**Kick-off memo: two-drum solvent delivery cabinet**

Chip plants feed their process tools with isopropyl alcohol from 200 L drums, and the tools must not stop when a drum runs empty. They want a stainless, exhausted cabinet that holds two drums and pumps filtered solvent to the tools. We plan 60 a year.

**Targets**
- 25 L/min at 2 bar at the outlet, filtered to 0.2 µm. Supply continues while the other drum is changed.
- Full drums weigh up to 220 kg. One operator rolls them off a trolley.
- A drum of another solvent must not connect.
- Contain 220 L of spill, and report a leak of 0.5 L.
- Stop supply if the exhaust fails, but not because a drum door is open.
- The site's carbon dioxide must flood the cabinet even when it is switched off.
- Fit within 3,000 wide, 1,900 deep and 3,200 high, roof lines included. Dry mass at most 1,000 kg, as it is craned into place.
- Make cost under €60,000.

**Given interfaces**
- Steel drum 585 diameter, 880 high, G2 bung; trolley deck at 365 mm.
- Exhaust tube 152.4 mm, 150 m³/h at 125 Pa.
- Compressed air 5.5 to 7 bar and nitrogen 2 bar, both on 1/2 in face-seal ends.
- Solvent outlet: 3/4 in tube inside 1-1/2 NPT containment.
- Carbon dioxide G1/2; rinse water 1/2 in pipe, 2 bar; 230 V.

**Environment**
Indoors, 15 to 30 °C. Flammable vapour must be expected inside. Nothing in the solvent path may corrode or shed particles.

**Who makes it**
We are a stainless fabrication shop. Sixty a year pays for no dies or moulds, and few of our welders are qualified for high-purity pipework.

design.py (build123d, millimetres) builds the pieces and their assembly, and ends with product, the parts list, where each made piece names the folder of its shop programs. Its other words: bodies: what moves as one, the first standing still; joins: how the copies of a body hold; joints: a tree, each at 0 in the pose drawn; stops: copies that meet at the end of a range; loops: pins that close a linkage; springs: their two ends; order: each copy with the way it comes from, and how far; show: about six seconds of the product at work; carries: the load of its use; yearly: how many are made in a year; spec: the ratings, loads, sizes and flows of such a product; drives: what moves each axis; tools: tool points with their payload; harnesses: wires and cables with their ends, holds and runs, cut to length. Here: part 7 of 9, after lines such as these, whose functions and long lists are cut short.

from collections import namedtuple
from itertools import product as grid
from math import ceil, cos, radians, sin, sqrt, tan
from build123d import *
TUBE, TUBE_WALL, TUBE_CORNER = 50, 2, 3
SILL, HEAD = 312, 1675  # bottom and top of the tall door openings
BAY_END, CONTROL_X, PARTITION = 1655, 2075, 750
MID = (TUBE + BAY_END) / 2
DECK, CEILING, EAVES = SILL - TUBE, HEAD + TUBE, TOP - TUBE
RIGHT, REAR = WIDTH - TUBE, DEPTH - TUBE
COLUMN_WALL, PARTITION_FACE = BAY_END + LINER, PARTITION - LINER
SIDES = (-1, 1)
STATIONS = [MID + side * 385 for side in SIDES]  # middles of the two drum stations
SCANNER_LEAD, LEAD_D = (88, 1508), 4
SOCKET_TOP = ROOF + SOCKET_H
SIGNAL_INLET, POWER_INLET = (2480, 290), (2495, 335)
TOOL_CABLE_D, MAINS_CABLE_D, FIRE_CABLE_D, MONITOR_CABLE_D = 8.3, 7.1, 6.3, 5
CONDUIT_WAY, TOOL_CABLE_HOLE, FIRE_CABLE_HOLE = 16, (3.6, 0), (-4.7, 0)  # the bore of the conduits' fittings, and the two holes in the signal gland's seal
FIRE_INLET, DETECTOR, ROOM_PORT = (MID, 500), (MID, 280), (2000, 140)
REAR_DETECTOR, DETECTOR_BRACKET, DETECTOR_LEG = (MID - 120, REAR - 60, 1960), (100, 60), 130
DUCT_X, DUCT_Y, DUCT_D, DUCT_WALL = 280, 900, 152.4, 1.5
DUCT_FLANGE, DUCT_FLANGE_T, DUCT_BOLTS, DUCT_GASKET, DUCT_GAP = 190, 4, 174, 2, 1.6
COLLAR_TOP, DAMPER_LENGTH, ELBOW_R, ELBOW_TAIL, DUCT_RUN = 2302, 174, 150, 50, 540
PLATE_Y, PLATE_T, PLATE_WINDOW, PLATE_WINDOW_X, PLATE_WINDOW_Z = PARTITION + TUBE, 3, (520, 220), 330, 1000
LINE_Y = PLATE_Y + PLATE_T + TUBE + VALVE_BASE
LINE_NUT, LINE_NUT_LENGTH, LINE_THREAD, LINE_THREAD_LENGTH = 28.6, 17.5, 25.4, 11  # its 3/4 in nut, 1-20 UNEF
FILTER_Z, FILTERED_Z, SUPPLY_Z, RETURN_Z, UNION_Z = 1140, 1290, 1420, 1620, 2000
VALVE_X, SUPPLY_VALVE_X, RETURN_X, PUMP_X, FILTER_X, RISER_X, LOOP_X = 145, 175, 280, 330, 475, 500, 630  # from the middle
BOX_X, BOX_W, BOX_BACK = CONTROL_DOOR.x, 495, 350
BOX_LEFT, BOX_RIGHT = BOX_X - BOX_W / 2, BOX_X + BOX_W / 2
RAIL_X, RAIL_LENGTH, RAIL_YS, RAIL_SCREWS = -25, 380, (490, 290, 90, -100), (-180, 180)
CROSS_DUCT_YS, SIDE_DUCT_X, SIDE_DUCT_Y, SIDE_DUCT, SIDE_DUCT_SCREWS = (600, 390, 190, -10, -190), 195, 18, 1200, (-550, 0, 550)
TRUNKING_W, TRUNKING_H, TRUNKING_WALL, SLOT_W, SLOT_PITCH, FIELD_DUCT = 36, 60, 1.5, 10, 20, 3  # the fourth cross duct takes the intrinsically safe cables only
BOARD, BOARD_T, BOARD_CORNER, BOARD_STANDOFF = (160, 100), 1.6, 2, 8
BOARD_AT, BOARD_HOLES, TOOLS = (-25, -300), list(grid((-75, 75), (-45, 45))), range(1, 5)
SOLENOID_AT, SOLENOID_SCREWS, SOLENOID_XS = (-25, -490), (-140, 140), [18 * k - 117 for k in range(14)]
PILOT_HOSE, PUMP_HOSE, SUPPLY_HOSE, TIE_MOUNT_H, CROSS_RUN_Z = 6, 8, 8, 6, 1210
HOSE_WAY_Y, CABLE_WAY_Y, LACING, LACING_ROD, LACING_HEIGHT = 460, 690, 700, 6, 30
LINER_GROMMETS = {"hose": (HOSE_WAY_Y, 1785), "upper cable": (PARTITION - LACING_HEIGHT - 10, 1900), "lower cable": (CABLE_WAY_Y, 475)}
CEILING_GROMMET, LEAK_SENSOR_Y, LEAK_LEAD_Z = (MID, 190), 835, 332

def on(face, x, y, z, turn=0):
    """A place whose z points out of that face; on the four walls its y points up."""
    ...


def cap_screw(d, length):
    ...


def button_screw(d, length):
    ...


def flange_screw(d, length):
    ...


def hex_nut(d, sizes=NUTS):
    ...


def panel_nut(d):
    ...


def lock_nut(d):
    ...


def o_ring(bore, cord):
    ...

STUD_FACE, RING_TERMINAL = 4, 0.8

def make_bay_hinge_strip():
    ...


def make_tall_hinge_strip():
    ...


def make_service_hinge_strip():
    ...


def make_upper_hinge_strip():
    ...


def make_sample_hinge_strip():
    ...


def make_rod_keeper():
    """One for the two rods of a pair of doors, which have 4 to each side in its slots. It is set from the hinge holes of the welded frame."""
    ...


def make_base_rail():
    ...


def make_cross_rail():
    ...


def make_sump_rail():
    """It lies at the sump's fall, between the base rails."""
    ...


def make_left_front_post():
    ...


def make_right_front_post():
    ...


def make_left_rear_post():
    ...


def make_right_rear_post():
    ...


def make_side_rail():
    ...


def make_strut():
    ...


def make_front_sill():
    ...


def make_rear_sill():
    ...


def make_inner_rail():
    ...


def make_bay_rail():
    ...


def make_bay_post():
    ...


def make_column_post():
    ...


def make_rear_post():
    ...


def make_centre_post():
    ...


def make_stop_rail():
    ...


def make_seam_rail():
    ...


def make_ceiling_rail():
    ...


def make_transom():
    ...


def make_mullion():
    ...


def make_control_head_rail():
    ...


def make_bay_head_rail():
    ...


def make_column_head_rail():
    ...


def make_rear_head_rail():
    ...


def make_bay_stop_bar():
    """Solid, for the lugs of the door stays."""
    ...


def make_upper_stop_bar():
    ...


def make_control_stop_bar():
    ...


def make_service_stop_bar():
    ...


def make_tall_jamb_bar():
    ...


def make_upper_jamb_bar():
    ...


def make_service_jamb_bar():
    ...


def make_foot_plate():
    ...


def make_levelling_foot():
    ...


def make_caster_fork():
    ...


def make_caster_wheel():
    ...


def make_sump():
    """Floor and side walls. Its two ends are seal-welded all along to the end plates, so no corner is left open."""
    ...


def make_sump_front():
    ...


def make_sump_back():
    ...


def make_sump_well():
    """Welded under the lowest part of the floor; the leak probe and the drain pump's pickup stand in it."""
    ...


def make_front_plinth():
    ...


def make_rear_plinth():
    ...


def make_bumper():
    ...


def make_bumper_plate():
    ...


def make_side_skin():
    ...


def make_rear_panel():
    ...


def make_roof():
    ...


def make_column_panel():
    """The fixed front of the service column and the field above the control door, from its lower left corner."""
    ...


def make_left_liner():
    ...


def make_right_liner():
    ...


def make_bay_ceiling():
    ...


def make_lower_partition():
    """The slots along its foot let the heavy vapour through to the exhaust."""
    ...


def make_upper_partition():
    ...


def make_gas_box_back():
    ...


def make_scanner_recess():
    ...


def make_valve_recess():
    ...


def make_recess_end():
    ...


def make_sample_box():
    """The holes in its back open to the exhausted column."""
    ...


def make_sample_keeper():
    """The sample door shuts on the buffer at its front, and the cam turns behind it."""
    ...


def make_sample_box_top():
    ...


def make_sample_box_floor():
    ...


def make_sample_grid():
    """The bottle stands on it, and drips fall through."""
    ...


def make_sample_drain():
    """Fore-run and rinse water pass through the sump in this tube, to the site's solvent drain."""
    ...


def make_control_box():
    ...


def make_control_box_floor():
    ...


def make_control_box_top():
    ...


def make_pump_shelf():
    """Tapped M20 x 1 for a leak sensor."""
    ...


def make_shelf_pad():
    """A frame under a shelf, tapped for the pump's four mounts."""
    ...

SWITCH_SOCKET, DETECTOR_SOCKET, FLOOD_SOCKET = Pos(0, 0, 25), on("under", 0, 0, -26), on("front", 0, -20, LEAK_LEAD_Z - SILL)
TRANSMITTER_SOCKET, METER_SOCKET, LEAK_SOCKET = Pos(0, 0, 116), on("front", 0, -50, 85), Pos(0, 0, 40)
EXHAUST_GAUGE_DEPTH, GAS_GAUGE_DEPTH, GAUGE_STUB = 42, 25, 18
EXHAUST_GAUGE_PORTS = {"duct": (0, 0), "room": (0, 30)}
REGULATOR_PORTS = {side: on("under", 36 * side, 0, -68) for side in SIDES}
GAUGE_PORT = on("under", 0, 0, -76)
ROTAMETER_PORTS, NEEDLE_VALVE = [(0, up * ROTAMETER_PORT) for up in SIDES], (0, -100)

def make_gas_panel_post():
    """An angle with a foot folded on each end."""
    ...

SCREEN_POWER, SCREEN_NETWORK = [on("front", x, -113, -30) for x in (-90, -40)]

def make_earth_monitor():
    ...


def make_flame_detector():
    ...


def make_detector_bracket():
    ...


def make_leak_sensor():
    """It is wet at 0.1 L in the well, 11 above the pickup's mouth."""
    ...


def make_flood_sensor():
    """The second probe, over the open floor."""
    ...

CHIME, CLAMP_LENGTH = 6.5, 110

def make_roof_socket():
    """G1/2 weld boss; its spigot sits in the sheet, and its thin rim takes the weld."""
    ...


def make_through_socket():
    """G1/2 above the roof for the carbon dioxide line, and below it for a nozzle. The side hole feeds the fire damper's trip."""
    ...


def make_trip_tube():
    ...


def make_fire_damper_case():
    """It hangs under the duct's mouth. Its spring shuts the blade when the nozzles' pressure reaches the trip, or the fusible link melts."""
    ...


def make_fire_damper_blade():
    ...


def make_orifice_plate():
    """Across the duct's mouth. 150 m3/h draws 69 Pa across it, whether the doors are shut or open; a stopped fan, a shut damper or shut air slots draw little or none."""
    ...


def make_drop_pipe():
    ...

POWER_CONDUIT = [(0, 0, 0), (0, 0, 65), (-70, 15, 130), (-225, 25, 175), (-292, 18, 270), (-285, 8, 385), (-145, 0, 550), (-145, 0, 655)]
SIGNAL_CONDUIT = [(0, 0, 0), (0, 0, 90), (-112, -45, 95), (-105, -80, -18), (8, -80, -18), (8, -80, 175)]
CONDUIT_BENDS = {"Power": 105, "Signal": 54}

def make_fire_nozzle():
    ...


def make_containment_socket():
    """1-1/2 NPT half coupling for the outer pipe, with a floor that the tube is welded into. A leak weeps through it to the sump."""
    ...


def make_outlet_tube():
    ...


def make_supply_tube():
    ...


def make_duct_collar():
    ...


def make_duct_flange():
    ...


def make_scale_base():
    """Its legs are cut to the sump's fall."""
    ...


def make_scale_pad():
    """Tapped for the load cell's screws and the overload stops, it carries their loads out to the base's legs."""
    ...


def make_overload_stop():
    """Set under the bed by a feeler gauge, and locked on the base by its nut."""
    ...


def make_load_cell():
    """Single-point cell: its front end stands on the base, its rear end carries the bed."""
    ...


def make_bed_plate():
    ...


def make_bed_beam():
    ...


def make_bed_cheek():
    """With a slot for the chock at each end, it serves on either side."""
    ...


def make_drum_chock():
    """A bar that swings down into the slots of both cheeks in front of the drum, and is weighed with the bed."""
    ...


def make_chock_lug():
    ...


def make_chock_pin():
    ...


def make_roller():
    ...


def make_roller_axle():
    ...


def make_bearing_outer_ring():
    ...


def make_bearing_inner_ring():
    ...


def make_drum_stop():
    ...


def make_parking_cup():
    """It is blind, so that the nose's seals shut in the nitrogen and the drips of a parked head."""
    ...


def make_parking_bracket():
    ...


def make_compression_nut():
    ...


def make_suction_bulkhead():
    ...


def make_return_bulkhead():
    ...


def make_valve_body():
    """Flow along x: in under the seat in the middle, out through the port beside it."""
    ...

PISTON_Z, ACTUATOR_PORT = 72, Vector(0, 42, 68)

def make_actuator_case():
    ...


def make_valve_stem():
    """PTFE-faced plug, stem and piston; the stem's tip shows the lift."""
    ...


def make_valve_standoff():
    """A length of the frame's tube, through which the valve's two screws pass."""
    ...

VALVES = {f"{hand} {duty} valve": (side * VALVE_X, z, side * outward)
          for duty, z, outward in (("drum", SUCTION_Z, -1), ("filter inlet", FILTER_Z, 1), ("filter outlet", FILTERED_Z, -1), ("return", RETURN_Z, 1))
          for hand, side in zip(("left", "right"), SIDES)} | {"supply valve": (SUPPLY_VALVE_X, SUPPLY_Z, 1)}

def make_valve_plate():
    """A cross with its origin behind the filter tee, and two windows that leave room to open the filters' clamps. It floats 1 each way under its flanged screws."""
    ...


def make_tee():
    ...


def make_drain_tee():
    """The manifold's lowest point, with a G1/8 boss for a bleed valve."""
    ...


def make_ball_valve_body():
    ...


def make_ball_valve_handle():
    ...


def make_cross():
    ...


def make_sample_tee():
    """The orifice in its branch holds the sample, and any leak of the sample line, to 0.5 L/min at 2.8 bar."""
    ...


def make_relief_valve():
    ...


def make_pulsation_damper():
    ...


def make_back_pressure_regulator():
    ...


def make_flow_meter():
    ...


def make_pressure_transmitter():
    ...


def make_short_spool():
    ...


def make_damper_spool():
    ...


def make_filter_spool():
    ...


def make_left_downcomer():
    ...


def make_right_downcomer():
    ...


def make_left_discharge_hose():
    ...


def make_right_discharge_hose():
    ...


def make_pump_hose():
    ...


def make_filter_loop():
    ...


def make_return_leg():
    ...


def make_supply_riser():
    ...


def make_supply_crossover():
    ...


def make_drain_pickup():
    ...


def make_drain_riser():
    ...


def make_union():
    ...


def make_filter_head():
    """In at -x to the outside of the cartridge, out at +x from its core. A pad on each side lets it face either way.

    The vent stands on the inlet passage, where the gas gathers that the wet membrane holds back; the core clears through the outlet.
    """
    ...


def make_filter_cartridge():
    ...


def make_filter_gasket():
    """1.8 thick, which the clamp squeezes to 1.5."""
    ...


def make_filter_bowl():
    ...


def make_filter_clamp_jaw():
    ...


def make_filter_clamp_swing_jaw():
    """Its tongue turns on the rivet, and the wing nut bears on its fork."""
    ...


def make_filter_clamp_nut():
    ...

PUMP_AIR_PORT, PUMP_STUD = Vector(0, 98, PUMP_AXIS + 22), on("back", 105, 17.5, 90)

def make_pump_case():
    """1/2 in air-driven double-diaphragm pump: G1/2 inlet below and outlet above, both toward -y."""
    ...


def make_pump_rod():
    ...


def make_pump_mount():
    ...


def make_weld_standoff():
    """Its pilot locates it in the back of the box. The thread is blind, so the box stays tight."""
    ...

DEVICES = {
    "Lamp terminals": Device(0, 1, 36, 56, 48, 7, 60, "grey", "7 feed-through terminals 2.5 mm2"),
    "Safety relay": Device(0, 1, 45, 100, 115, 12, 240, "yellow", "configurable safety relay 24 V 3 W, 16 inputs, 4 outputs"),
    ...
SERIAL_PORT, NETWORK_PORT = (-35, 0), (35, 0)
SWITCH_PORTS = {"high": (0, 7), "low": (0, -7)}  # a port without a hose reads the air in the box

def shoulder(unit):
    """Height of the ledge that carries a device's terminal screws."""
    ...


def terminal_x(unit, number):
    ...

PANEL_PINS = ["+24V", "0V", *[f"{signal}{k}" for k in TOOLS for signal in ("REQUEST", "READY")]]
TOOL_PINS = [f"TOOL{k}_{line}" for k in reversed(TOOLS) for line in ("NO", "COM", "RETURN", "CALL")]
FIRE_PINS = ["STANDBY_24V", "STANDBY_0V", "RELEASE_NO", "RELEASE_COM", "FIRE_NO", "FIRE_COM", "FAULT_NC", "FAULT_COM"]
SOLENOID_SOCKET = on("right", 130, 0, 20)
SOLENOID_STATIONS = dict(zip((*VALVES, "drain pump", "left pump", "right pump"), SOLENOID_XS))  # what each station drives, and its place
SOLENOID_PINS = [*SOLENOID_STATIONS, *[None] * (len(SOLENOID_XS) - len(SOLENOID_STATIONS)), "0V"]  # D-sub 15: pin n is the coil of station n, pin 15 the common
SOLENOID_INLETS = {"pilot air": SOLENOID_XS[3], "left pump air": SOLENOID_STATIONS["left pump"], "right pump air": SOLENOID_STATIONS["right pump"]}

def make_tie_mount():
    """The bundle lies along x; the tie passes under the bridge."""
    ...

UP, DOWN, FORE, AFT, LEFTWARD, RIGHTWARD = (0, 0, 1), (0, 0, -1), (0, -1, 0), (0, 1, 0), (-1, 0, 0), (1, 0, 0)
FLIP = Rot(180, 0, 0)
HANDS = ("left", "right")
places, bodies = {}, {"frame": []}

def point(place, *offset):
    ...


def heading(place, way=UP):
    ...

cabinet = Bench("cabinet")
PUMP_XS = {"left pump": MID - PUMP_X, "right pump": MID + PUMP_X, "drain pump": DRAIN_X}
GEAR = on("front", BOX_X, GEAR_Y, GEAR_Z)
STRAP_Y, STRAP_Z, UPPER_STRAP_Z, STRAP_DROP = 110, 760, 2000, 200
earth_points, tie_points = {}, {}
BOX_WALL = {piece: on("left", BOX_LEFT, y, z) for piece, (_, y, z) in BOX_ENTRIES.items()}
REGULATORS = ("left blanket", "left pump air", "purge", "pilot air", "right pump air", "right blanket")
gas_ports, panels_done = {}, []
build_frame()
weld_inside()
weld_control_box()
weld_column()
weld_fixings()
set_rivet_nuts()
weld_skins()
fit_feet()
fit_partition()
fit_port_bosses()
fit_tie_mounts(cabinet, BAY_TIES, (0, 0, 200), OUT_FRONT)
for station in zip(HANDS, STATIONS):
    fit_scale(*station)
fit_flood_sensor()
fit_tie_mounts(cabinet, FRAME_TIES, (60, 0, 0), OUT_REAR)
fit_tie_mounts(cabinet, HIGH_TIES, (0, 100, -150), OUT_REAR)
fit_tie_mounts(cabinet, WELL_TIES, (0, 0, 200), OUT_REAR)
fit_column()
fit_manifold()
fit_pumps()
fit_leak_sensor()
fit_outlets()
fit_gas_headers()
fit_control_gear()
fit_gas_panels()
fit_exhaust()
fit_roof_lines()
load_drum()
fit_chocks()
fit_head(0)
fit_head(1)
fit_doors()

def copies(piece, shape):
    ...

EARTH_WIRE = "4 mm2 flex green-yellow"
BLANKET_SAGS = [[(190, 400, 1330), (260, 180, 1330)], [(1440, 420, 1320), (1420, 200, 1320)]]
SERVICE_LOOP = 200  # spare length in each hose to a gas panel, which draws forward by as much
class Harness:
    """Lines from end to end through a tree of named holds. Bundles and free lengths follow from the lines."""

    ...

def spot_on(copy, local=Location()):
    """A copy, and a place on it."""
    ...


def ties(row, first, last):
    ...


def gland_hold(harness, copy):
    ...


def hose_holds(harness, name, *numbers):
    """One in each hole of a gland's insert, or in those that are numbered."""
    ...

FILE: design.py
def air_harness():
    """One hose from each station of the solenoid bank to its actuator or pump."""
    harness, entry = Harness("Air hoses", "@gear plate"), BOX_WALL["Hose gland"]
    seats = dict(zip(SOLENOID_STATIONS, hose_holds(harness, "Hose gland")))
    trunk = [harness.hold("comb", entry * Pos(0, 0, 130)), *ties("deck", 1, 2)]
    to_plate, to_shelves = ties("post", 1, 3) + ties("cross", 1, 4), ["deck 3", "right shelf", "between shelves", "left shelf"]
    branches = {"drum": ties("down", 1, 3), "inlet": [], "outlet": [], "return": ties("up", 1, 2), "supply": ["up 1"]}
    ways = [(name, PILOT_HOSE, f"Actuator case-{k}", ACTUATOR_PORT, [*to_plate, *branches[name.split()[-2]], 20]) for k, name in enumerate(VALVES, 1)]
    ways += [(name, PUMP_HOSE, f"Pump case-{k}", PUMP_AIR_PORT, way)
             for k, (name, way) in enumerate(zip(PUMP_XS, (to_shelves, to_shelves[:2], ["deck 3", "drain shelf"])), 1)]
    for name, d, unit, port, way in ways:
        harness.hose(d, harness.end(f"{name} solenoid", *spot_on("Solenoid bank-1", on("front", SOLENOID_STATIONS[name], -45, 20))), seats[name], *trunk, *way,
                     harness.end(name, *spot_on(unit, on("back", *port))))
    return harness


def regulator_port(name, port):
    """The blanket regulators deliver toward their flow meters, the others toward the service column."""
    outlet = -1 if name == "left blanket" else 1
    return spot_on(f"Regulator body-{REGULATORS.index(name) + 1}", {"in": REGULATOR_PORTS[-outlet], "out": REGULATOR_PORTS[outlet], "gauge": GAUGE_PORT}[port])


def switch_port(name, port):
    switch = PRESSURE_SWITCHES[name]
    return spot_on(switch, Pos(*SWITCH_PORTS[port], DEVICES[switch.rpartition("-")[0]].depth))


def gauge_port(name):
    return spot_on("Exhaust gauge-1", on("under", *EXHAUST_GAUGE_PORTS[name], -EXHAUST_GAUGE_DEPTH - GAUGE_STUB))


def single_hose(name, d, start, finish, *between, after="@gear plate"):
    harness = Harness(name.capitalize() + " hose", after)
    harness.hose(d, harness.end("from", *start), *between, harness.end("to", *finish))
    return harness


def supply_harness():
    """From the headers to the left panel, and from the regulators to the control box."""
    harness = Harness("Supply hoses", "@gear plate")

    def port(name):
        return harness.end(name, *gas_ports[name])

    def regulator(name, side):
        return harness.end(f"{name} {side}", *regulator_port(name, side))

    def right_of(k):
        return point(tie_points[f"gas {k}"][1], 45, -4, 11)

    def switch(name, side):
        return harness.end(f"{name} switch", *switch_port(name, side))

    for name, first, last in (("left blanket", 6, 1), ("purge", 6, 3), ("left pump air", 4, 2)):
        harness.hose(SUPPLY_HOSE, port(f"{name} feed"), right_of(first), *ties("gas", first, last), SERVICE_LOOP, regulator(name, "in"))
    column = harness.hold("column", on("right", COLUMN_WALL + 15, *LINER_GROMMETS["hose"]))
    supply, sensing = hose_holds(harness, "Supply gland"), hose_holds(harness, "Sensing gland", 1, 2)
    fans = [harness.hold(f"{kind.lower()} fan", BOX_WALL[f"{kind} gland"] * Pos(0, 0, 90)) for kind in ("Supply", "Sensing")]
    for (name, first), seat in zip((("pilot air", 5), ("left pump air", 2), ("right pump air", 6)), supply):
        inlet = harness.end(f"{name} inlet", *spot_on("Solenoid bank-1", on("back", SOLENOID_INLETS[name], 45, 20)))
        harness.hose(SUPPLY_HOSE, regulator(name, "out"), SERVICE_LOOP, *ties("gas", first, 6), right_of(6), column, *ties("supply", 1, 3), fans[0], seat, inlet)
    harness.hose(SUPPLY_HOSE, regulator("purge", "out"), SERVICE_LOOP, *ties("gas", 3, 6), column, port("purge port"))
    harness.hose(PILOT_HOSE, port("air switch feed"), "gas 6", column, "supply 1", fans[1], sensing[1], switch("drive air", "high"))
    round_the_post = (BAY_END + TUBE + 25, PLATE_Y + 5, CEILING + 65)
    from_duct = [*ties("exhaust", 1, 4), round_the_post, harness.hold("exhaust fork", on("front", BAY_END + 2 * TUBE, HOSE_WAY_Y + 140, CEILING + 100))]
    gauge = harness.end("exhaust gauge", *gauge_port("duct"))
    harness.hose(PILOT_HOSE, port("duct switch port"), *from_duct, "supply 1", fans[1], sensing[0], switch("exhaust", "low"))
    harness.hose(PILOT_HOSE, port("duct gauge port"), *from_duct, gauge)
    return harness


def room_reference():
    """From the vent on the roof to the purge switch, which reads box less room: 25 Pa at least."""
    harness = Harness("Room reference hose", "@gear plate")
    down_the_column = [(ROOM_PORT[0] - 10, ROOM_PORT[1] - 30, z) for z in (1700, 1380)]
    harness.hose(PILOT_HOSE, harness.end("vent", *gas_ports["room switch port"]), *down_the_column,
                 *hose_holds(harness, "Sensing gland", 3), harness.end("switch", *switch_port("purge", "low")))
    return harness


def gas_hoses():
    hoses = [single_hose(f"{name} gauge", PILOT_HOSE, regulator_port(name, "gauge"), spot_on(f"Gas gauge-{k}", on("under", 0, 0, -GAS_GAUGE_DEPTH - GAUGE_STUB)),
                         after=panels_done[k > 3]) for k, name in enumerate(REGULATORS, 1)]
    hoses += [single_hose(f"{name} feed", SUPPLY_HOSE, gas_ports[f"{name} feed"], regulator_port(name, "in"), SERVICE_LOOP) for name in REGULATORS[3:]]
    for k, (hand, sag) in enumerate(zip(HANDS, BLANKET_SAGS), 1):
        name, (low, high) = f"{hand} blanket", [spot_on(f"Rotameter-{k}", on("under", *at, -20)) for at in ROTAMETER_PORTS]
        hoses += [single_hose(f"{name} meter", SUPPLY_HOSE, regulator_port(name, "out"), low, after=panels_done[k - 1]),
                  single_hose(name, SUPPLY_HOSE, high, gas_ports[f"{name} port"], SERVICE_LOOP),
                  single_hose(f"{hand} head", SUPPLY_HOSE, gas_ports[f"{name} drop"], spot_on(f"Gas connector-{k}", Pos(0, 0, 42)), *sag, after="Right return hose-1")]
    hoses.append(single_hose("room gauge", PILOT_HOSE, gas_ports["room gauge port"], gauge_port("room")))
    hoses.append(single_hose("exhaust reference", PILOT_HOSE, gas_ports["column tap"], switch_port("exhaust", "high"), after=gas_ports["column tap"][0]))
    return [*hoses, room_reference()]


def ring_terminal(harness, name, copy, face, out):
    return harness.end(name, copy, Plane(face.position, z_dir=out).location, "ring M6", row=heading(face))


def earth_straps():
    """Doors and pumps are bonded to the frame, and the duct across its gaskets."""
    straps = []
    for name, pair in earth_points.items():
        if pair[1:]:
            straps.append(harness := Harness(f"{name.capitalize()} earth"))
            outs, between = ((FORE, DOWN), [20]) if name in PUMP_XS else ((DOWN, UP), [110])
            first, second = [place.position for _, place in pair]
            if second.Y > REAR:  # at the rear doors it stands off from the post and the stop bar
                outs, between = (RIGHTWARD if second.X > first.X else LEFTWARD, UP), [(second.X, REAR - 15, STRAP_Z - 40), 70]
            fixed, far = [ring_terminal(harness, end, copy, place * Pos(0, 0, STUD_FACE), out) for end, (copy, place), out in zip(("frame", name), pair, outs)]
            harness.route(fixed, *between, far)
            harness.wire("PE", EARTH_WIRE, f"{fixed}.1", f"{far}.1")
    for name, z in (("Collar", COLLAR_TOP), ("Damper", COLLAR_TOP + DUCT_GAP + DAMPER_LENGTH)):
        straps.append(harness := Harness(f"{name} jumper"))
        bolt = Pos(DUCT_X, DUCT_Y, z) * Rot(0, 0, 210) * Pos(DUCT_BOLTS / 2, 0)
        above, below = [ring_terminal(harness, end, f"Duct flange-{k}", face, heading(bolt, RIGHTWARD)) for end, k, face in (
            ("above", 2 + 2 * (name == "Damper"), bolt * Pos(0, 0, DUCT_GAP + DUCT_FLANGE_T)), ("below", 1 + 2 * (name == "Damper"), bolt * Pos(0, 0, -DUCT_FLANGE_T) * FLIP))]
        harness.route(above, *[point(bolt, *spot) for spot in ((40, 0, 18), (60, 0, 1), (40, 0, -16))], below)
        harness.wire("PE", EARTH_WIRE, "above.1", "below.1")
    return straps


def monitor_earth():
    """Through it the clamps earth the drums, and against it the monitor proves them."""
    harness, [(stud, foot)] = Harness("Monitor earth", WIRED_AFTER), earth_points["monitor"]
    harness.route(harness.end("monitor", *spot_on("Earth monitor-1", on("back", 0, 75, 15)), "lead"), 4,
                  ring_terminal(harness, "stud", stud, foot * Pos(0, 0, STUD_FACE), DOWN))
    harness.wire("PE", EARTH_WIRE, "monitor.1", "stud.1")
    return harness

def clamp_leads():
    """The monitor measures the loop through a clamp's two tips. Each lead is long enough for the drum and for the parking tab."""
    leads = []
    for k, (hand, side, sag) in enumerate(zip(HANDS, SIDES, ([(790, 690, 1150), (790, 650, 1380)], [(930, 690, 800), (920, 560, 780), (885, 520, 900)])), 1):
        leads.append(harness := Harness(f"{hand.title()} clamp lead", WIRED_AFTER))
        harness.cable("green 2x0.25 cable", LEAD_D, harness.end("monitor", *spot_on("Earth monitor-1", on(hand, 26 * side, 0, 20)), "lead"), *sag,
                      harness.end("clamp", *spot_on(f"Earthing clamp-{k}", Pos(18, 0, CLAMP_LENGTH)), "ferrule"),
                      cores=[(f"{hand} clamp tip {pin}", pin, pin, COLOURS[pin - 1], 0.01) for pin in (1, 2)])
    return leads


WIRED_AFTER, TRUNK_Z, FIRST_SLOT = "Door switch-6", 22, RAIL_X + (SLOT_PITCH - RAIL_LENGTH) / 2
COLOURS = ("brown", "blue", "white", "black", "grey", "pink")
DRESSED = {"dressed": True}
# What each barrier and repeater watches, channel by channel, and where it reports
CONTROLLER, GUARD, STATION_GUARD = "Controller-1 bottom", "Safety relay-1 bottom", "Station relay-1 bottom"
INPUTS, OUTPUTS, ANALOGUE = [f"Signal module-{k} bottom" for k in (1, 2, 3)]
BARRIERS = {"Barrier-1": (("control door", "service door"), [CONTROLLER, GUARD]),
            "Barrier-2": (("left drum door", "right drum door"), [CONTROLLER, STATION_GUARD]),
            "Barrier-3": (("left rear door", "right rear door"), [CONTROLLER, GUARD]),
            "Barrier-4": (("leak", "flood"), [CONTROLLER, GUARD]),
            "Barrier-5": (("left drum", "right drum"), [CONTROLLER]),
            "Repeater-1": (("bay flame", "rear flame"), ["Fire relay-1 bottom"]),
            "Repeater-2": (("left earth", "right earth"), [CONTROLLER]),
            "Repeater-3": (("pressure", "flow"), [ANALOGUE])}
PRESSURE_SWITCHES = {"exhaust": "Pressure switch-1", "purge": "Pressure switch-2", "drive air": "Air switch-1"}  # they open under 60 Pa, 25 Pa and 5 bar
FLAME_REPEATER = "Repeater-1 top"  # fed by the fire relay, and not by the cabinet's supply
POWERED = ("bay flame", "rear flame", "earth", "flow")  # each takes its supply from its repeater, on two cores of its own
LAMPS = {"red lamp": "red", "amber lamp": "yellow", "green lamp": "green", "0V": "black"}
CHANNEL = ("supply +", "supply -", "loop +", "loop -")  # the four field terminals of a repeater's channel
# The net on each terminal from the left; a contactor has its coil A1-A2, then its make contact 13-14, then its mirror contact 21-22
TERMINALS = {
    "Contactor-1 top": ["coil 1", "+24V", "contactors open"],
    "Contactor-1 bottom": ["0V", "valves cut once", "mirror link"],
    "Contactor-2 top": ["coil 2", "valves +24V", "+24V"],
    "Contactor-2 bottom": ["0V", "valves cut once", "mirror link"],
    "Signal module-2 top": ["valves +24V", "0V"],
    "Lamp terminals-1 top": LAMPS,
    "Lamp terminals-1 bottom": LAMPS,
    "Fire relay-1 top": ["+24V", "no fire"],  # a volt-free contact, which a flame, a fault or a dead supply opens
    "Fire relay-1 bottom": ["detectors +24V", "detectors 0V", "bay flame", "rear flame"],
    **{f"{unit} bottom": [f"{name} {line}" for name in BARRIERS[unit][0] for line in CHANNEL] for unit in ("Repeater-1", "Repeater-3")},
    "Repeater-2 bottom": ["earth supply +", "earth supply -", "left earth loop +", "left earth loop -", None, None, "right earth loop +", "right earth loop -"],
    "buzzer": ["alarm", "0V"],
    "board": PANEL_PINS,
    "solenoids": SOLENOID_PINS,
}
# Pin and core colour of each line in an M12 plug
POWERED_PLUG = {"supply +": (1, "brown"), "supply -": (3, "blue"), "loop +": (4, "black"), "loop -": (2, "white")}  # IEC 60947-5-2
TWO_WIRE_PLUG = {"loop +": (1, "brown"), "loop -": (3, "blue")}  # 4 to 20 mA
NAMUR_PLUG = {"loop +": (1, "brown"), "loop -": (2, "blue")}  # IEC 60947-5-6


def across_duct(duct, at):
    """Down through both walls of a cross duct, by the slots nearest a place on the gear plate."""
    x = RAIL_X + round((at.X - RAIL_X) / SLOT_PITCH) * SLOT_PITCH
    return [point(GEAR, x, CROSS_DUCT_YS[duct] - side * TRUNKING_W / 2, at.Z + 4) for side in SIDES]


class PanelHarness(Harness):
    """Its wires end in the rows of terminals on the gear plate, such as "Breaker-1 top", and lie in the ducts beside them."""

    def __init__(self, name):
        super().__init__(name, WIRED_AFTER)
        self.rows = {}

    def pin(self, end, net):
        """A net takes its listed terminal, or else the next free one; on bridged terminals each wire does."""
        taken = self.rows.setdefault(end, [None] * len(TERMINALS.get(end, ())))
        if end in TERMINALS:
            taken[list(TERMINALS[end]).index(net)] = net
        elif net not in taken or end.startswith(("Fuse strip", "Terminal strip", "Earth terminals")):
            taken.append(net)
            return len(taken)
        return taken.index(net) + 1

    def link(self, net, kind, amps, *ends):
        """Wires from each end to the next."""
        for pair in zip(ends, ends[1:]):
            self.wire(net, kind, *[f"{end}.{self.pin(end, net)}" for end in pair], amps)

    def row(self, name):
        """Makes an end of the terminals that a row uses, and gives its duct and its place on the gear plate."""
        copy, side = name.rsplit(" ", 1)
        unit, up = DEVICES[copy.rpartition("-")[0]], 1 if side == "top" else -1
        used = [k for k, net in enumerate(self.rows[name], 1) if net]
        xs = [terminal_x(unit, k) for k in used]
        middle, *mouths = [spot_on(copy, on("back" if up > 0 else "front", x, up * unit.h / 2, shoulder(unit) - 6))[1] for x in (sum(xs) / len(xs), *xs)]
        self.end(name, copy, middle, "ferrule", fitted_in_place=True, pins={str(k): point(mouth) for k, mouth in zip(used, mouths)})
        return unit.rail + (up < 0), (GEAR.inverse() * middle).position

    def fill_ducts(self, onward):
        """Leads each row through the nearest slot into its duct, to the right (1) or left (-1). Gives each duct's last breakout."""
        joining = {}
        for name in [name for name in self.rows if name not in self.ends]:
            duct, at = self.row(name)
            y, slot = CROSS_DUCT_YS[duct], round((at.X - RAIL_X) / SLOT_PITCH)
            x = RAIL_X + slot * SLOT_PITCH
            breakout = self.hold(f"duct {duct + 1} slot {slot + 10}", GEAR * on("right", x + 24 * onward, y, TRUNK_Z if onward > 0 else at.Z - 6))
            wide = 2 * (onward < 0)  # the stiff field cables take the far side of their slots
            self.route(name, point(GEAR, x + wide, y + TRUNKING_W / 2 * (1 if at.Y > y else -1), at.Z - 3), 1, DRESSED, breakout)
            joining.setdefault(duct, {})[slot * onward] = breakout
        for duct, breakouts in joining.items():
            self.route(*[step for slot in sorted(breakouts) for step in (breakouts[slot], {"in": f"Cross duct-{duct + 1}"})])
        return {duct: breakouts[max(breakouts)] for duct, breakouts in sorted(joining.items())}


def connect_supplies(harness):
    for net, colour in (("L", "black"), ("N", "blue")):
        harness.link(f"{net}1", f"1.5 mm2 {colour}", 1, "Isolator-1 bottom", "Breaker-2 bottom")
        harness.link(f"{net}2", f"1.5 mm2 {colour}", 1, "Breaker-2 top", "Power supply-1 top")
    harness.link("PE", "1.5 mm2 green-yellow", 0, "Earth terminals-1 bottom", "Power supply-1 top")
    harness.link("PE", EARTH_WIRE, 0, "Earth terminals-1 bottom", "box stud")
    sensing = [f"{name}-{k} top" for name in ("Air switch", "Pressure switch", "Weighing module", "Repeater", "Barrier") for k in range(DEVICES[name].copies, 0, -1)]
    branches = [(0.9, "Controller-1 top", "Signal module-1 top", "Signal module-3 top"), (0.6, "Station relay-1 top", "Safety relay-1 top"),
                (0.6, "screen"), (0.1, "board"), (0.9, *[row for row in sensing if row != FLAME_REPEATER])]
    switched = {"+24V": [(0.3, "Contactor-1 top"), (0.02, "mute button", "reset button"), (0.02, "Fire relay-1 top")],
                "0V": [(0.3, "Signal module-2 top"), (0.3, "Contactor-2 bottom", "Contactor-1 bottom"), (0.02, "buzzer"), (0.1, "Lamp terminals-1 bottom"),
                       (0.2, "solenoids")]}
    for net, colour, strip in (("+24V", "red", "Fuse strip-1 bottom"), ("0V", "blue", "Terminal strip-1 bottom")):
        harness.link(f"supply {net}", f"1.5 mm2 {colour}", 5, "Power supply-1 bottom", "Breaker-1 bottom")
        harness.link(net, f"1.5 mm2 {colour}", 5, "Breaker-1 top", strip)
        for amps, *users in branches + switched[net]:
            harness.link(net, f"0.5 mm2 flex {colour}", amps, strip, *users)
        harness.link(f"detectors {net}", f"0.5 mm2 flex {colour}", 0.2, "Fire relay-1 bottom", FLAME_REPEATER)
    harness.link("valves cut once", "0.5 mm2 red", 0.3, "Contactor-1 bottom", "Contactor-2 bottom")
    harness.link("valves +24V", "0.5 mm2 red", 0.3, "Contactor-2 top", "Signal module-2 top")


def connect_signals(harness):
    def signal(net, *ends, amps=0.02):
        harness.link(net, "0.5 mm2 flex grey", amps, *ends)

    for barrier, (watched, readers) in BARRIERS.items():
        for name in watched:
            signal(name, f"{barrier} top", *readers)
    for name, switch in PRESSURE_SWITCHES.items():
        signal(name, f"{switch} top", INPUTS, *[GUARD] * (name != "drive air"))
    for k, hand in enumerate(HANDS, 1):
        for pole in "+-":
            signal(f"{hand} weight {pole}", f"Weighing module-{k} top", ANALOGUE)
        for leg in ("test", "return"):
            signal(f"stop {leg} {k}", "Safety relay-1 top", "stop button")
        signal(f"coil {k}", "Safety relay-1 top", f"Contactor-{k} top", amps=0.13)
    harness.link("+24V", "0.5 mm2 red", 0.02, "Contactor-1 top", "Contactor-2 top")
    signal("mirror link", "Contactor-2 bottom", "Contactor-1 bottom")
    signal("contactors open", "Contactor-1 top", "Safety relay-1 top")
    signal("reset", "reset button", "Station relay-1 top", "Safety relay-1 top")
    signal("no fire", "Fire relay-1 top", GUARD, CONTROLLER)
    signal("safe", GUARD, INPUTS)
    signal("mute", "mute button", INPUTS)
    signal("alarm", "Controller-1 top", "buzzer")
    for net in list(LAMPS)[:3]:
        signal(net, "Controller-1 top", "Lamp terminals-1 bottom", amps=0.1)
    for k in TOOLS:
        signal(f"REQUEST{k}", "board", INPUTS)
        signal(f"READY{k}", "Controller-1 top", "board")
    signal("drain request", "Controller-1 top", "Safety relay-1 top")
    for name in SOLENOID_STATIONS:
        source = "Safety relay-1 top" if name == "drain pump" else STATION_GUARD if name.endswith(("drum valve", "return valve")) else OUTPUTS
        if source == STATION_GUARD:
            signal(f"{name} request", OUTPUTS, STATION_GUARD)
        signal(name, source, "solenoids", amps=0.04)


def panel_harness():
    harness = PanelHarness("Panel wiring")
    board = places["Interface board"][0] * on("left", -BOARD[0] / 2, 0, 5)
    harness.end("board", "Interface board-1", board, "board", ref="J1")
    harness.end("solenoids", *spot_on("Solenoid bank-1", SOLENOID_SOCKET), "D-sub 15", row=UP)
    (stud, foot), = earth_points["control box"]
    ring_terminal(harness, "box stud", stud, foot * Pos(0, 0, STUD_FACE), DOWN)
    for piece, depth in (("Reset button", 48), ("Mute button", 48), ("Stop button", 48), ("Buzzer", 40)):
        harness.end(piece.lower(), *spot_on(f"{piece}-1", on("under", 0, 0, -depth)), "ferrule", row=UP, pitch=4)
    harness.end("screen", *spot_on("Screen case-1", SCREEN_POWER), "pluggable 5.08 2", row=RIGHTWARD)
    harness.end("screen network", *spot_on("Screen case-1", SCREEN_NETWORK), "RJ45", row=RIGHTWARD)
    harness.end("network", *spot_on("Controller-1", Pos(*NETWORK_PORT, DEVICES["Controller"].depth)), "RJ45", row=RIGHTWARD, keyed="blue boot")
    connect_supplies(harness)
    connect_signals(harness)

    def down_the_side(name, y, *way):
        harness.route(*way, point(GEAR, SIDE_DUCT_X - 14, y - 4, TRUNK_Z), DRESSED, harness.hold(name, GEAR * on("front", SIDE_DUCT_X, y - TRUNKING_W, TRUNK_Z)))
        return name, {"in": "Side duct-1"}

    last = harness.fill_ducts(1)
    side = [step for duct, name in last.items() for step in down_the_side(f"side {duct + 1}", CROSS_DUCT_YS[duct], name)]
    foot = SIDE_DUCT_Y - SIDE_DUCT / 2
    harness.route(*side, down_the_side("side foot", SOLENOID_AT[1], "solenoids")[0], point(GEAR, SIDE_DUCT_X, foot, TRUNK_Z), point(GEAR, SIDE_DUCT_X + 20, foot - 60, 90),
                  {"cover": "spiral"}, "wall 1", {"cover": "spiral"}, "wall 2", 90, {"cover": "spiral"}, *ties("door", 1, 3))
    first = {duct: min((name for name in harness.holds if name.startswith(f"duct {duct + 1}")), key=lambda name: harness.spots[name][0].X) for duct in last}
    harness.route("board", *[point(GEAR, *spot, TRUNK_Z) for spot in ((FIRST_SLOT, CROSS_DUCT_YS[4] - 60), (FIRST_SLOT, CROSS_DUCT_YS[4] - TRUNKING_W / 2))], first[4])
    harness.route("wall 1", "box stud")
    for tie, ends in (("door 2", ("mute button", "stop button")), ("door 3", ("buzzer", "reset button", "screen", "screen network"))):
        for end in ends:
            harness.route(tie, 10, end)
    harness.route("network", point(GEAR, -60, 200, 190), point(GEAR, 120, -220, 190), point(GEAR, 190, -270, 170), "wall 2")
    harness.cable("Cat6 patch cable", 5, "network", "screen network")
    return harness


def light_cable():
    harness, row = PanelHarness("Signal light lead"), "Lamp terminals-1 top"
    cores = [(net, pin, harness.pin(row, net), colour, 0.1) for pin, (net, colour) in enumerate(LAMPS.items(), 1)]
    duct, at = harness.row(row)
    harness.cable("4x0.14 cable", LEAD_D, harness.end("light", *spot_on("Signal base-1", on("under", 0, 0, -15)), "lead"), gland_hold(harness, "Lead gland-3"),
                  *across_duct(duct, at), row, cores=cores)
    return harness


def field_harness():
    """The intrinsically safe leads of the sensors, each to its barrier."""
    harness = PanelHarness("Field cables")
    entry = gland_hold(harness, "Field gland-1")
    ceiling = harness.hold("ceiling", Pos(*CEILING_GROMMET, CEILING - 10))
    corner = harness.hold("corner", on("front", BAY_END + 90, PLATE_Y + 20, CEILING + 15))
    lower, upper = [[(BAY_END + x, *LINER_GROMMETS[f"{way} cable"]) for x in (-15, 15)] for way in ("lower", "upper")]
    riser = [*ties("riser", 1, 3), entry]
    under_the_hoses = (MID + 80, HOSE_WAY_Y + 30, CEILING + 10)
    over_the_bay = ["over bay", under_the_hoses, *ties("back", 1, 3), *upper, *riser]

    def along_the_foot(first):
        return [*ties("low", first, 3), *lower, entry]

    switch, stub, probe = SWITCH_SOCKET, on("front", 0, -50, 9), on("front", 0, -16, LEAK_LEAD_Z - SILL)
    leads = {"control door": ("Door switch-5", switch, []), "service door": ("Door switch-6", switch, ["service post", corner, *riser]),
             "bay flame": ("Flame detector-1", DETECTOR_SOCKET, over_the_bay),
             "rear flame": ("Flame detector-2", DETECTOR_SOCKET, [*[point(Pos(REAR_DETECTOR), x, 0, z) for x, z in ((45, 105), (100, 0), (170, -190))],
                                                                  *ties("rear", 1, 3), corner, *riser]),
             "leak": ("Leak sensor-1", LEAK_SOCKET, [*ties("well", 1, 3), (BOX_LEFT + 20, BOX_BACK + 40, 900), (BOX_LEFT - 90, BOX_BACK, 970), entry]),
             "flood": ("Flood sensor-1", probe, [*[(MID + PUMP_X, PARTITION + y, LEAK_LEAD_Z) for y in (10, -12)], *along_the_foot(3)]),
             "pressure": ("Pressure transmitter-1", TRANSMITTER_SOCKET, [(MID - 250, LINE_Y, SUPPLY_Z + 100), (MID - 215, LINE_Y + 35, RETURN_Z),
                                                                         (MID - 110, LINE_Y - 20, CEILING), *ties("upper", 1, 3), corner, *riser]),
             "flow": ("Flow meter-1", METER_SOCKET, [*ties("upper", 2, 3), corner, *riser]),
             "earth": ("Earth monitor-1", on("front", 0, -75, 15), along_the_foot(2))}
    for k, (hand, first) in enumerate(zip(HANDS, (1, 3)), 1):
        leads |= {f"{hand} drum door": (f"Door switch-{k}", switch, [ceiling, (*CEILING_GROMMET, CEILING + 15), *over_the_bay]),
                  f"{hand} rear door": (f"Door switch-{k + 2}", switch, [*ties("rear", 1, 3), corner, *riser]),
                  f"{hand} drum": (f"Drum sensor-{k}", stub, along_the_foot(first)),
                  f"{hand} scale": (f"Load cell-{k}", on("right", 30, -60, 25), [f"{hand} cell", (STATIONS[k - 1] + 90, PARTITION - 30, DECK), *along_the_foot(first)])}
    cables = [(name, f"{barrier} bottom", [f"{name} loop {pole}" for pole in "+-"]) for barrier, (watched, _) in BARRIERS.items() for name in watched if name in leads]
    cables.append(("earth", "Repeater-2 bottom", [f"{hand} earth loop {pole}" for hand in HANDS for pole in "+-"]))
    cables += [(f"{hand} scale", f"Weighing module-{k} bottom", [f"{hand} {pair} {pole}" for pair in ("excitation", "bridge") for pole in "+-"]) for k, hand in enumerate(HANDS, 1)]
    for name, row, nets in cables:
        copy, local, way = leads[name]
        plug = {"by": "lead"} if name.endswith(("earth", "drum", "scale")) else {"by": "M12 4", "fitted_in_place": True, "keyed": f"sleeve marked {name}"}
        harness.route(harness.end(name, *spot_on(copy, local), **plug), *way)
    for name, row, nets in cables:
        nets = [f"{name} supply {pole}" for pole in "+-" if name in POWERED] + nets
        plug = POWERED_PLUG if name in POWERED else TWO_WIRE_PLUG if name == "pressure" else NAMUR_PLUG
        pins = enumerate(COLOURS, 1) if harness.ends[name]["by"] == "lead" else [plug[net.removeprefix(f"{name} ")] for net in nets]
        cores = [(net, pin, harness.pin(row, net), colour, 0.05 if "supply" in net else 0.02) for net, (pin, colour) in zip(nets, pins)]
        kind = f"blue {len(nets)}x0.14 screened cable" if nets[2:] else "blue 2x0.25 cable"
        harness.cable(kind, MONITOR_CABLE_D if nets[4:] else LEAD_D, name, row, cores=cores)
    duct, = harness.fill_ducts(-1).values()
    harness.route(entry, duct)
    harness.route("control door", point(GEAR, -228, 40, 90), duct)
    return harness


def through_conduit(harness, kind, inlet, route, hole=(0, 0)):
    """From the site's end of a conduit, through that hole of its gland, to the mouth of its drop pipe."""
    axis, radius = Pos(inlet) * Pos(hole), CONDUIT_BENDS[kind]
    start, line = axis * Pos(0, 0, SOCKET_TOP + 27), Wire(FilletPolyline(*route, radius=radius).edges())
    return [harness.end("site", None, start * Pos(route[-1]) * Pos(0, 0, 80) * FLIP, "open"), *[point(start, line @ (1 - k / 16)) for k in range(17)],
            {"in": f"{kind} conduit-1"}, harness.hold("gland", axis * Pos(0, 0, SOCKET_TOP - 6), f"{kind} gland-1"), *[point(axis, 0, 0, CEILING + z) for z in (40, -10)]]


EARTH_LOOP = [(110, 665, 27), (95, 662, 30), (88, 650, 33), (96, 639, 36), (112, 636, 38), (128, 631, 40)]  # the earth core lets go last


def mains_cable():
    harness = PanelHarness("Mains cable")
    way = through_conduit(harness, "Power", POWER_INLET, POWER_CONDUIT)
    cores = [("L", "brown", "Isolator-1 top"), ("N", "blue", "Isolator-1 top"), ("PE", "green-yellow", "Earth terminals-1 top")]
    harness.cable("3x1.5 cable", MAINS_CABLE_D, *way, harness.end("jacket", None, GEAR * on("left", 140, 665, 25), "strip"),
                  cores=[(net, pin, pin, colour, 1) for pin, (net, colour, _) in enumerate(cores, 1)])
    for pin, (net, colour, row) in enumerate(cores, 1):
        harness.wire(net, f"1.5 mm2 {colour}", f"jacket.{pin}", f"{row}.{harness.pin(row, net)}", 1)
    for row in harness.rows:
        loop = [point(GEAR, *spot) for spot in EARTH_LOOP if "Earth" in row]
        harness.route("jacket", *loop, *across_duct(*harness.row(row)), DRESSED, row)
    return harness


def tool_cable():
    """Each tool's request and ready lines."""
    harness = Harness("Tool cable", WIRED_AFTER)
    way = [point(GEAR, *spot) for spot in ((SIDE_DUCT_X, 630, 48), (SIDE_DUCT_X, 540, 48), (SIDE_DUCT_X, BOARD_AT[1] + 100, 48), (SIDE_DUCT_X, BOARD_AT[1] + 30, 48),
                                           (SIDE_DUCT_X - 12, BOARD_AT[1] + 4, 46), (SIDE_DUCT_X - 45, BOARD_AT[1] - 4, 42))]
    socket = harness.end("board", "Interface board-1", places["Interface board"][0] * on("right", BOARD[0] / 2, 0, 5), "board", ref="J2", fitted_in_place=True)
    harness.cable("16x0.25 cable", TOOL_CABLE_D, *through_conduit(harness, "Signal", SIGNAL_INLET, SIGNAL_CONDUIT, TOOL_CABLE_HOLE), *way, socket,
                  cores=[(net, pin, pin, COLOURS[pin % 4], 0.1) for pin, net in enumerate(TOOL_PINS, 1)])
    return harness


def fire_cable():
    """It brings the battery-backed 24 V of the site's fire panel, and takes back the release, alarm and fault contacts."""
    harness = Harness("Fire cable", WIRED_AFTER)
    relay = harness.end("fire relay", *spot_on("Fire relay-1", Pos(0, 0, DEVICES["Fire relay"].depth)), "pluggable 5.08 8", row=UP, fitted_in_place=True)
    harness.cable("red 8x0.25 cable", FIRE_CABLE_D, *through_conduit(harness, "Signal", SIGNAL_INLET, SIGNAL_CONDUIT, FIRE_CABLE_HOLE),
                  point(GEAR, 150, 610, 100), point(GEAR, 150, 400, 185), relay,
                  cores=[(net, pin, pin, colour, 0.5) for pin, (net, colour) in enumerate(zip(FIRE_PINS, ("red", "violet", *COLOURS)), 1)])
    return harness


if __name__ == "__main__":
    assembly = Compound(children=[
        *copies("Base rail", make_base_rail()),  # Base rail
        *copies("Cross rail", make_cross_rail()),  # Cross rail
        *copies("Sump rail", make_sump_rail()),  # Sump rail
        *copies("Left front post", make_left_front_post()),  # Left front post
        *copies("Right front post", make_right_front_post()),  # Right front post
        *copies("Left rear post", make_left_rear_post()),  # Left rear post
        *copies("Right rear post", make_right_rear_post()),  # Right rear post
        *copies("Bay hinge strip", make_bay_hinge_strip()),  # Bay hinge strip
        *copies("Tall hinge strip", make_tall_hinge_strip()),  # Tall hinge strip
        *copies("Service hinge strip", make_service_hinge_strip()),  # Service hinge strip
        *copies("Upper hinge strip", make_upper_hinge_strip()),  # Upper hinge strip
        *copies("Sample hinge strip", make_sample_hinge_strip()),  # Sample hinge strip
        *copies("Side rail", make_side_rail()),  # Side rail
        *copies("Strut", make_strut()),  # Strut
        *copies("Sump", make_sump()),  # Sump
        *copies("Sump front", make_sump_front()),  # Sump front
        *copies("Sump back", make_sump_back()),  # Sump back
        *copies("Sump well", make_sump_well()),  # Sump well
        *copies("Front sill", make_front_sill()),  # Front sill
        *copies("Rear sill", make_rear_sill()),  # Rear sill
        *copies("Inner rail", make_inner_rail()),  # Inner rail
        *copies("Bay rail", make_bay_rail()),  # Bay rail
        *copies("Bay post", make_bay_post()),  # Bay post
        *copies("Column post", make_column_post()),  # Column post
        *copies("Rear post", make_rear_post()),  # Rear post
        *copies("Centre post", make_centre_post()),  # Centre post
        *copies("Stop rail", make_stop_rail()),  # Stop rail
        *copies("Seam rail", make_seam_rail()),  # Seam rail
        *copies("Ceiling rail", make_ceiling_rail()),  # Ceiling rail
        *copies("Transom", make_transom()),  # Transom
        *copies("Mullion", make_mullion()),  # Mullion
        *copies("Control head rail", make_control_head_rail()),  # Control head rail
        *copies("Bay head rail", make_bay_head_rail()),  # Bay head rail
        *copies("Column head rail", make_column_head_rail()),  # Column head rail
        *copies("Rear head rail", make_rear_head_rail()),  # Rear head rail
        *copies("Foot plate", make_foot_plate()),  # Foot plate
        *copies("Weld nut M16", hex_nut(16)),  # Weld nut M16
        *copies("Scale base", make_scale_base()),  # Scale base
        *copies("Scale pad", make_scale_pad()),  # Scale pad
        *copies("Pump shelf", make_pump_shelf()),  # Pump shelf
        *copies("Shelf pad", make_shelf_pad()),  # Shelf pad
        *copies("Left liner", make_left_liner()),  # Left liner
        *copies("Right liner", make_right_liner()),  # Right liner
        *copies("Gas box back", make_gas_box_back()),  # Gas box back
        *copies("Rear panel", make_rear_panel()),  # Rear panel
        *copies("Bay ceiling", make_bay_ceiling()),  # Bay ceiling
        *copies("Roof socket", make_roof_socket()),  # Roof socket
        *copies("Drop pipe", make_drop_pipe()),  # Drop pipe
        *copies("Gas panel post", make_gas_panel_post()),  # Gas panel post
        *copies("Parking bracket", make_parking_bracket()),  # Parking bracket
        *copies("Parking cup", make_parking_cup()),  # Parking cup
        *copies("Rod keeper", make_rod_keeper()),  # Rod keeper
        *copies("Bay stop bar", make_bay_stop_bar()),  # Bay stop bar
        *copies("Tall jamb bar", make_tall_jamb_bar()),  # Tall jamb bar
        *copies("Upper stop bar", make_upper_stop_bar()),  # Upper stop bar
        *copies("Upper jamb bar", make_upper_jamb_bar()),  # Upper jamb bar
        *copies("Control stop bar", make_control_stop_bar()),  # Control stop bar
        *copies("Service stop bar", make_service_stop_bar()),  # Service stop bar
        *copies("Service jamb bar", make_service_jamb_bar()),  # Service jamb bar
        *copies("Control box", make_control_box()),  # Control box
        *copies("Control box floor", make_control_box_floor()),  # Control box floor
        *copies("Control box top", make_control_box_top()),  # Control box top
        *copies("Weld standoff", make_weld_standoff()),  # Weld standoff
        *copies("Column panel", make_column_panel()),  # Column panel
        *copies("Scanner recess", make_scanner_recess()),  # Scanner recess
        *copies("Recess end", make_recess_end()),  # Recess end
        *copies("Valve recess", make_valve_recess()),  # Valve recess
        *copies("Sample box", make_sample_box()),  # Sample box
        *copies("Sample box floor", make_sample_box_floor()),  # Sample box floor
        *copies("Sample grid", make_sample_grid()),  # Sample grid
        *copies("Sample keeper", make_sample_keeper()),  # Sample keeper
        *copies("Sample box top", make_sample_box_top()),  # Sample box top
        *copies("Sample drain", make_sample_drain()),  # Sample drain
        *copies("Front plinth", make_front_plinth()),  # Front plinth
        *copies("Bumper plate", make_bumper_plate()),  # Bumper plate
        *copies("Rear plinth", make_rear_plinth()),  # Rear plinth
        *copies("Side skin", make_side_skin()),  # Side skin
        *copies("Roof", make_roof()),  # Roof
        *copies("Containment socket", make_containment_socket()),  # Containment socket
        *copies("Duct collar", make_duct_collar()),  # Duct collar
        *copies("Duct flange", make_duct_flange()),  # Duct flange
        *copies("Levelling foot", make_levelling_foot()),  # Levelling foot
        *copies("Caster fork", make_caster_fork()),  # Caster fork
        *copies("Caster wheel", make_caster_wheel()),  # Caster wheel
        *copies("Cap screw M8x12", cap_screw(8, 12)),  # Cap screw M8x12
        *copies("Bumper", make_bumper()),  # Bumper
        *copies("Flange screw M6x16", flange_screw(6, 16)),  # Flange screw M6x16
        *copies("Cap screw M6x16", cap_screw(6, 16)),  # Cap screw M6x16
        *copies("Lower partition", make_lower_partition()),  # Lower partition
        *copies("Button screw M5x10", button_screw(5, 10)),  # Button screw M5x10
        *copies("Upper partition", make_upper_partition()),  # Upper partition
        *copies("Drum stop", make_drum_stop()),  # Drum stop
        *copies("Cap screw M5x16", cap_screw(5, 16)),  # Cap screw M5x16
        *copies("Suction bulkhead", make_suction_bulkhead()),  # Suction bulkhead
        *copies("Bulkhead nut", panel_nut(LINE_THREAD)),  # Bulkhead nut
        *copies("Compression nut", make_compression_nut()),  # Compression nut
        *copies("Return bulkhead", make_return_bulkhead()),  # Return bulkhead
        *copies("Earth monitor", make_earth_monitor()),  # Earth monitor
        *copies("Fire nozzle", make_fire_nozzle()),  # Fire nozzle
        *copies("Flame detector", make_flame_detector()),  # Flame detector
        *copies("Detector bracket", make_detector_bracket()),  # Detector bracket
        *copies("Through socket", make_through_socket()),  # Through socket
        *copies("Trip tube", make_trip_tube()),  # Trip tube
        *copies("Orifice plate", make_orifice_plate()),  # Orifice plate
        *copies("Fire damper case", make_fire_damper_case()),  # Fire damper case
        *copies("Fire damper blade", make_fire_damper_blade()),  # Fire damper blade
        *copies("Panel nut M20", panel_nut(20)),  # Panel nut M20
        *copies("Load cell", make_load_cell()),  # Load cell
        *copies("Overload stop", make_overload_stop()),  # Overload stop
        *copies("Cap screw M8x65", cap_screw(8, 65)),  # Cap screw M8x65
        *copies("Bed plate", make_bed_plate()),  # Bed plate
        *copies("Bed beam", make_bed_beam()),  # Bed beam
        *copies("Bed cheek", make_bed_cheek()),  # Bed cheek
        *copies("Cap screw M8x25", cap_screw(8, 25)),  # Cap screw M8x25
        *copies("Roller", make_roller()),  # Roller
        *copies("Roller axle", make_roller_axle()),  # Roller axle
        *copies("Drum chock", make_drum_chock()),  # Drum chock
        *copies("Chock lug", make_chock_lug()),  # Chock lug
        *copies("Chock pin", make_chock_pin()),  # Chock pin
        *copies("Bearing outer ring", make_bearing_outer_ring()),  # Bearing outer ring
        *copies("Bearing inner ring", make_bearing_inner_ring()),  # Bearing inner ring
        *copies("Cap screw M6x12", cap_screw(6, 12)),  # Cap screw M6x12
        *copies("Leak sensor", make_leak_sensor()),  # Leak sensor
        *copies("Flood sensor", make_flood_sensor()),  # Flood sensor
        *copies("Tie mount", make_tie_mount()),  # Tie mount
        *copies("Tee", make_tee()),  # Tee
        *copies("Short spool", make_short_spool()),  # Short spool
        *copies("Cross", make_cross()),  # Cross
        *copies("Relief valve", make_relief_valve()),  # Relief valve
        *copies("Pulsation damper", make_pulsation_damper()),  # Pulsation damper
        *copies("Damper spool", make_damper_spool()),  # Damper spool
        *copies("Drain tee", make_drain_tee()),  # Drain tee
        *copies("Ball valve body", make_ball_valve_body()),  # Ball valve body
        *copies("Ball valve handle", make_ball_valve_handle()),  # Ball valve handle
        *copies("Valve body", make_valve_body()),  # Valve body
        *copies("Left downcomer", make_left_downcomer()),  # Left downcomer
        *copies("Filter spool", make_filter_spool()),  # Filter spool
        *copies("Filter head", make_filter_head()),  # Filter head
        *copies("Filter loop", make_filter_loop()),  # Filter loop
        *copies("Right downcomer", make_right_downcomer()),  # Right downcomer
        *copies("Pressure transmitter", make_pressure_transmitter()),  # Pressure transmitter
        *copies("Sample tee", make_sample_tee()),  # Sample tee
        *copies("Flow meter", make_flow_meter()),  # Flow meter
        *copies("Supply riser", make_supply_riser()),  # Supply riser
        *copies("Back pressure regulator", make_back_pressure_regulator()),  # Back pressure regulator
        *copies("Return leg", make_return_leg()),  # Return leg
        *copies("Bonnet seal", o_ring(54, 2)),  # Bonnet seal
        *copies("Actuator case", make_actuator_case()),  # Actuator case
        *copies("Valve stem", make_valve_stem()),  # Valve stem
        *copies("Valve standoff", make_valve_standoff()),  # Valve standoff
        *copies("Valve plate", make_valve_plate()),  # Valve plate
        *copies("Flange screw M5x12", flange_screw(5, 12)),  # Flange screw M5x12

        *copies("Cap screw M6x65", cap_screw(6, 65)),  # Cap screw M6x65
        *copies("Filter cartridge", make_filter_cartridge()),  # Filter cartridge
        *copies("Filter gasket", make_filter_gasket()),  # Filter gasket
        *copies("Filter bowl", make_filter_bowl()),  # Filter bowl
        *copies("Filter clamp jaw", make_filter_clamp_jaw()),  # Filter clamp jaw
        *copies("Filter clamp swing jaw", make_filter_clamp_swing_jaw()),  # Filter clamp swing jaw
        *copies("Filter clamp nut", make_filter_clamp_nut()),  # Filter clamp nut
        *copies("Nut M6", hex_nut(6)),  # Nut M6
        *copies("Lock nut M6", lock_nut(6)),  # Lock nut M6
        *copies("Pump mount", make_pump_mount()),  # Pump mount
        *copies("Pump case", make_pump_case()),  # Pump case
        *copies("Pump rod", make_pump_rod()),  # Pump rod
        *copies("Pump hose", make_pump_hose()),  # Pump hose
        *copies("Left discharge hose", make_left_discharge_hose()),  # Left discharge hose
        *copies("Right discharge hose", make_right_discharge_hose()),  # Right discharge hose
        *copies("Drain pickup", make_drain_pickup()),  # Drain pickup
        *copies("Drain riser", make_drain_riser()),  # Drain riser
        *copies("Union", make_union()),  # Union
        *copies("Outlet tube", make_outlet_tube()),  # Outlet tube
        *copies("Supply crossover", make_supply_crossover()),  # Supply crossover
        *copies("Supply tube", make_supply_tube()),  # Supply tube
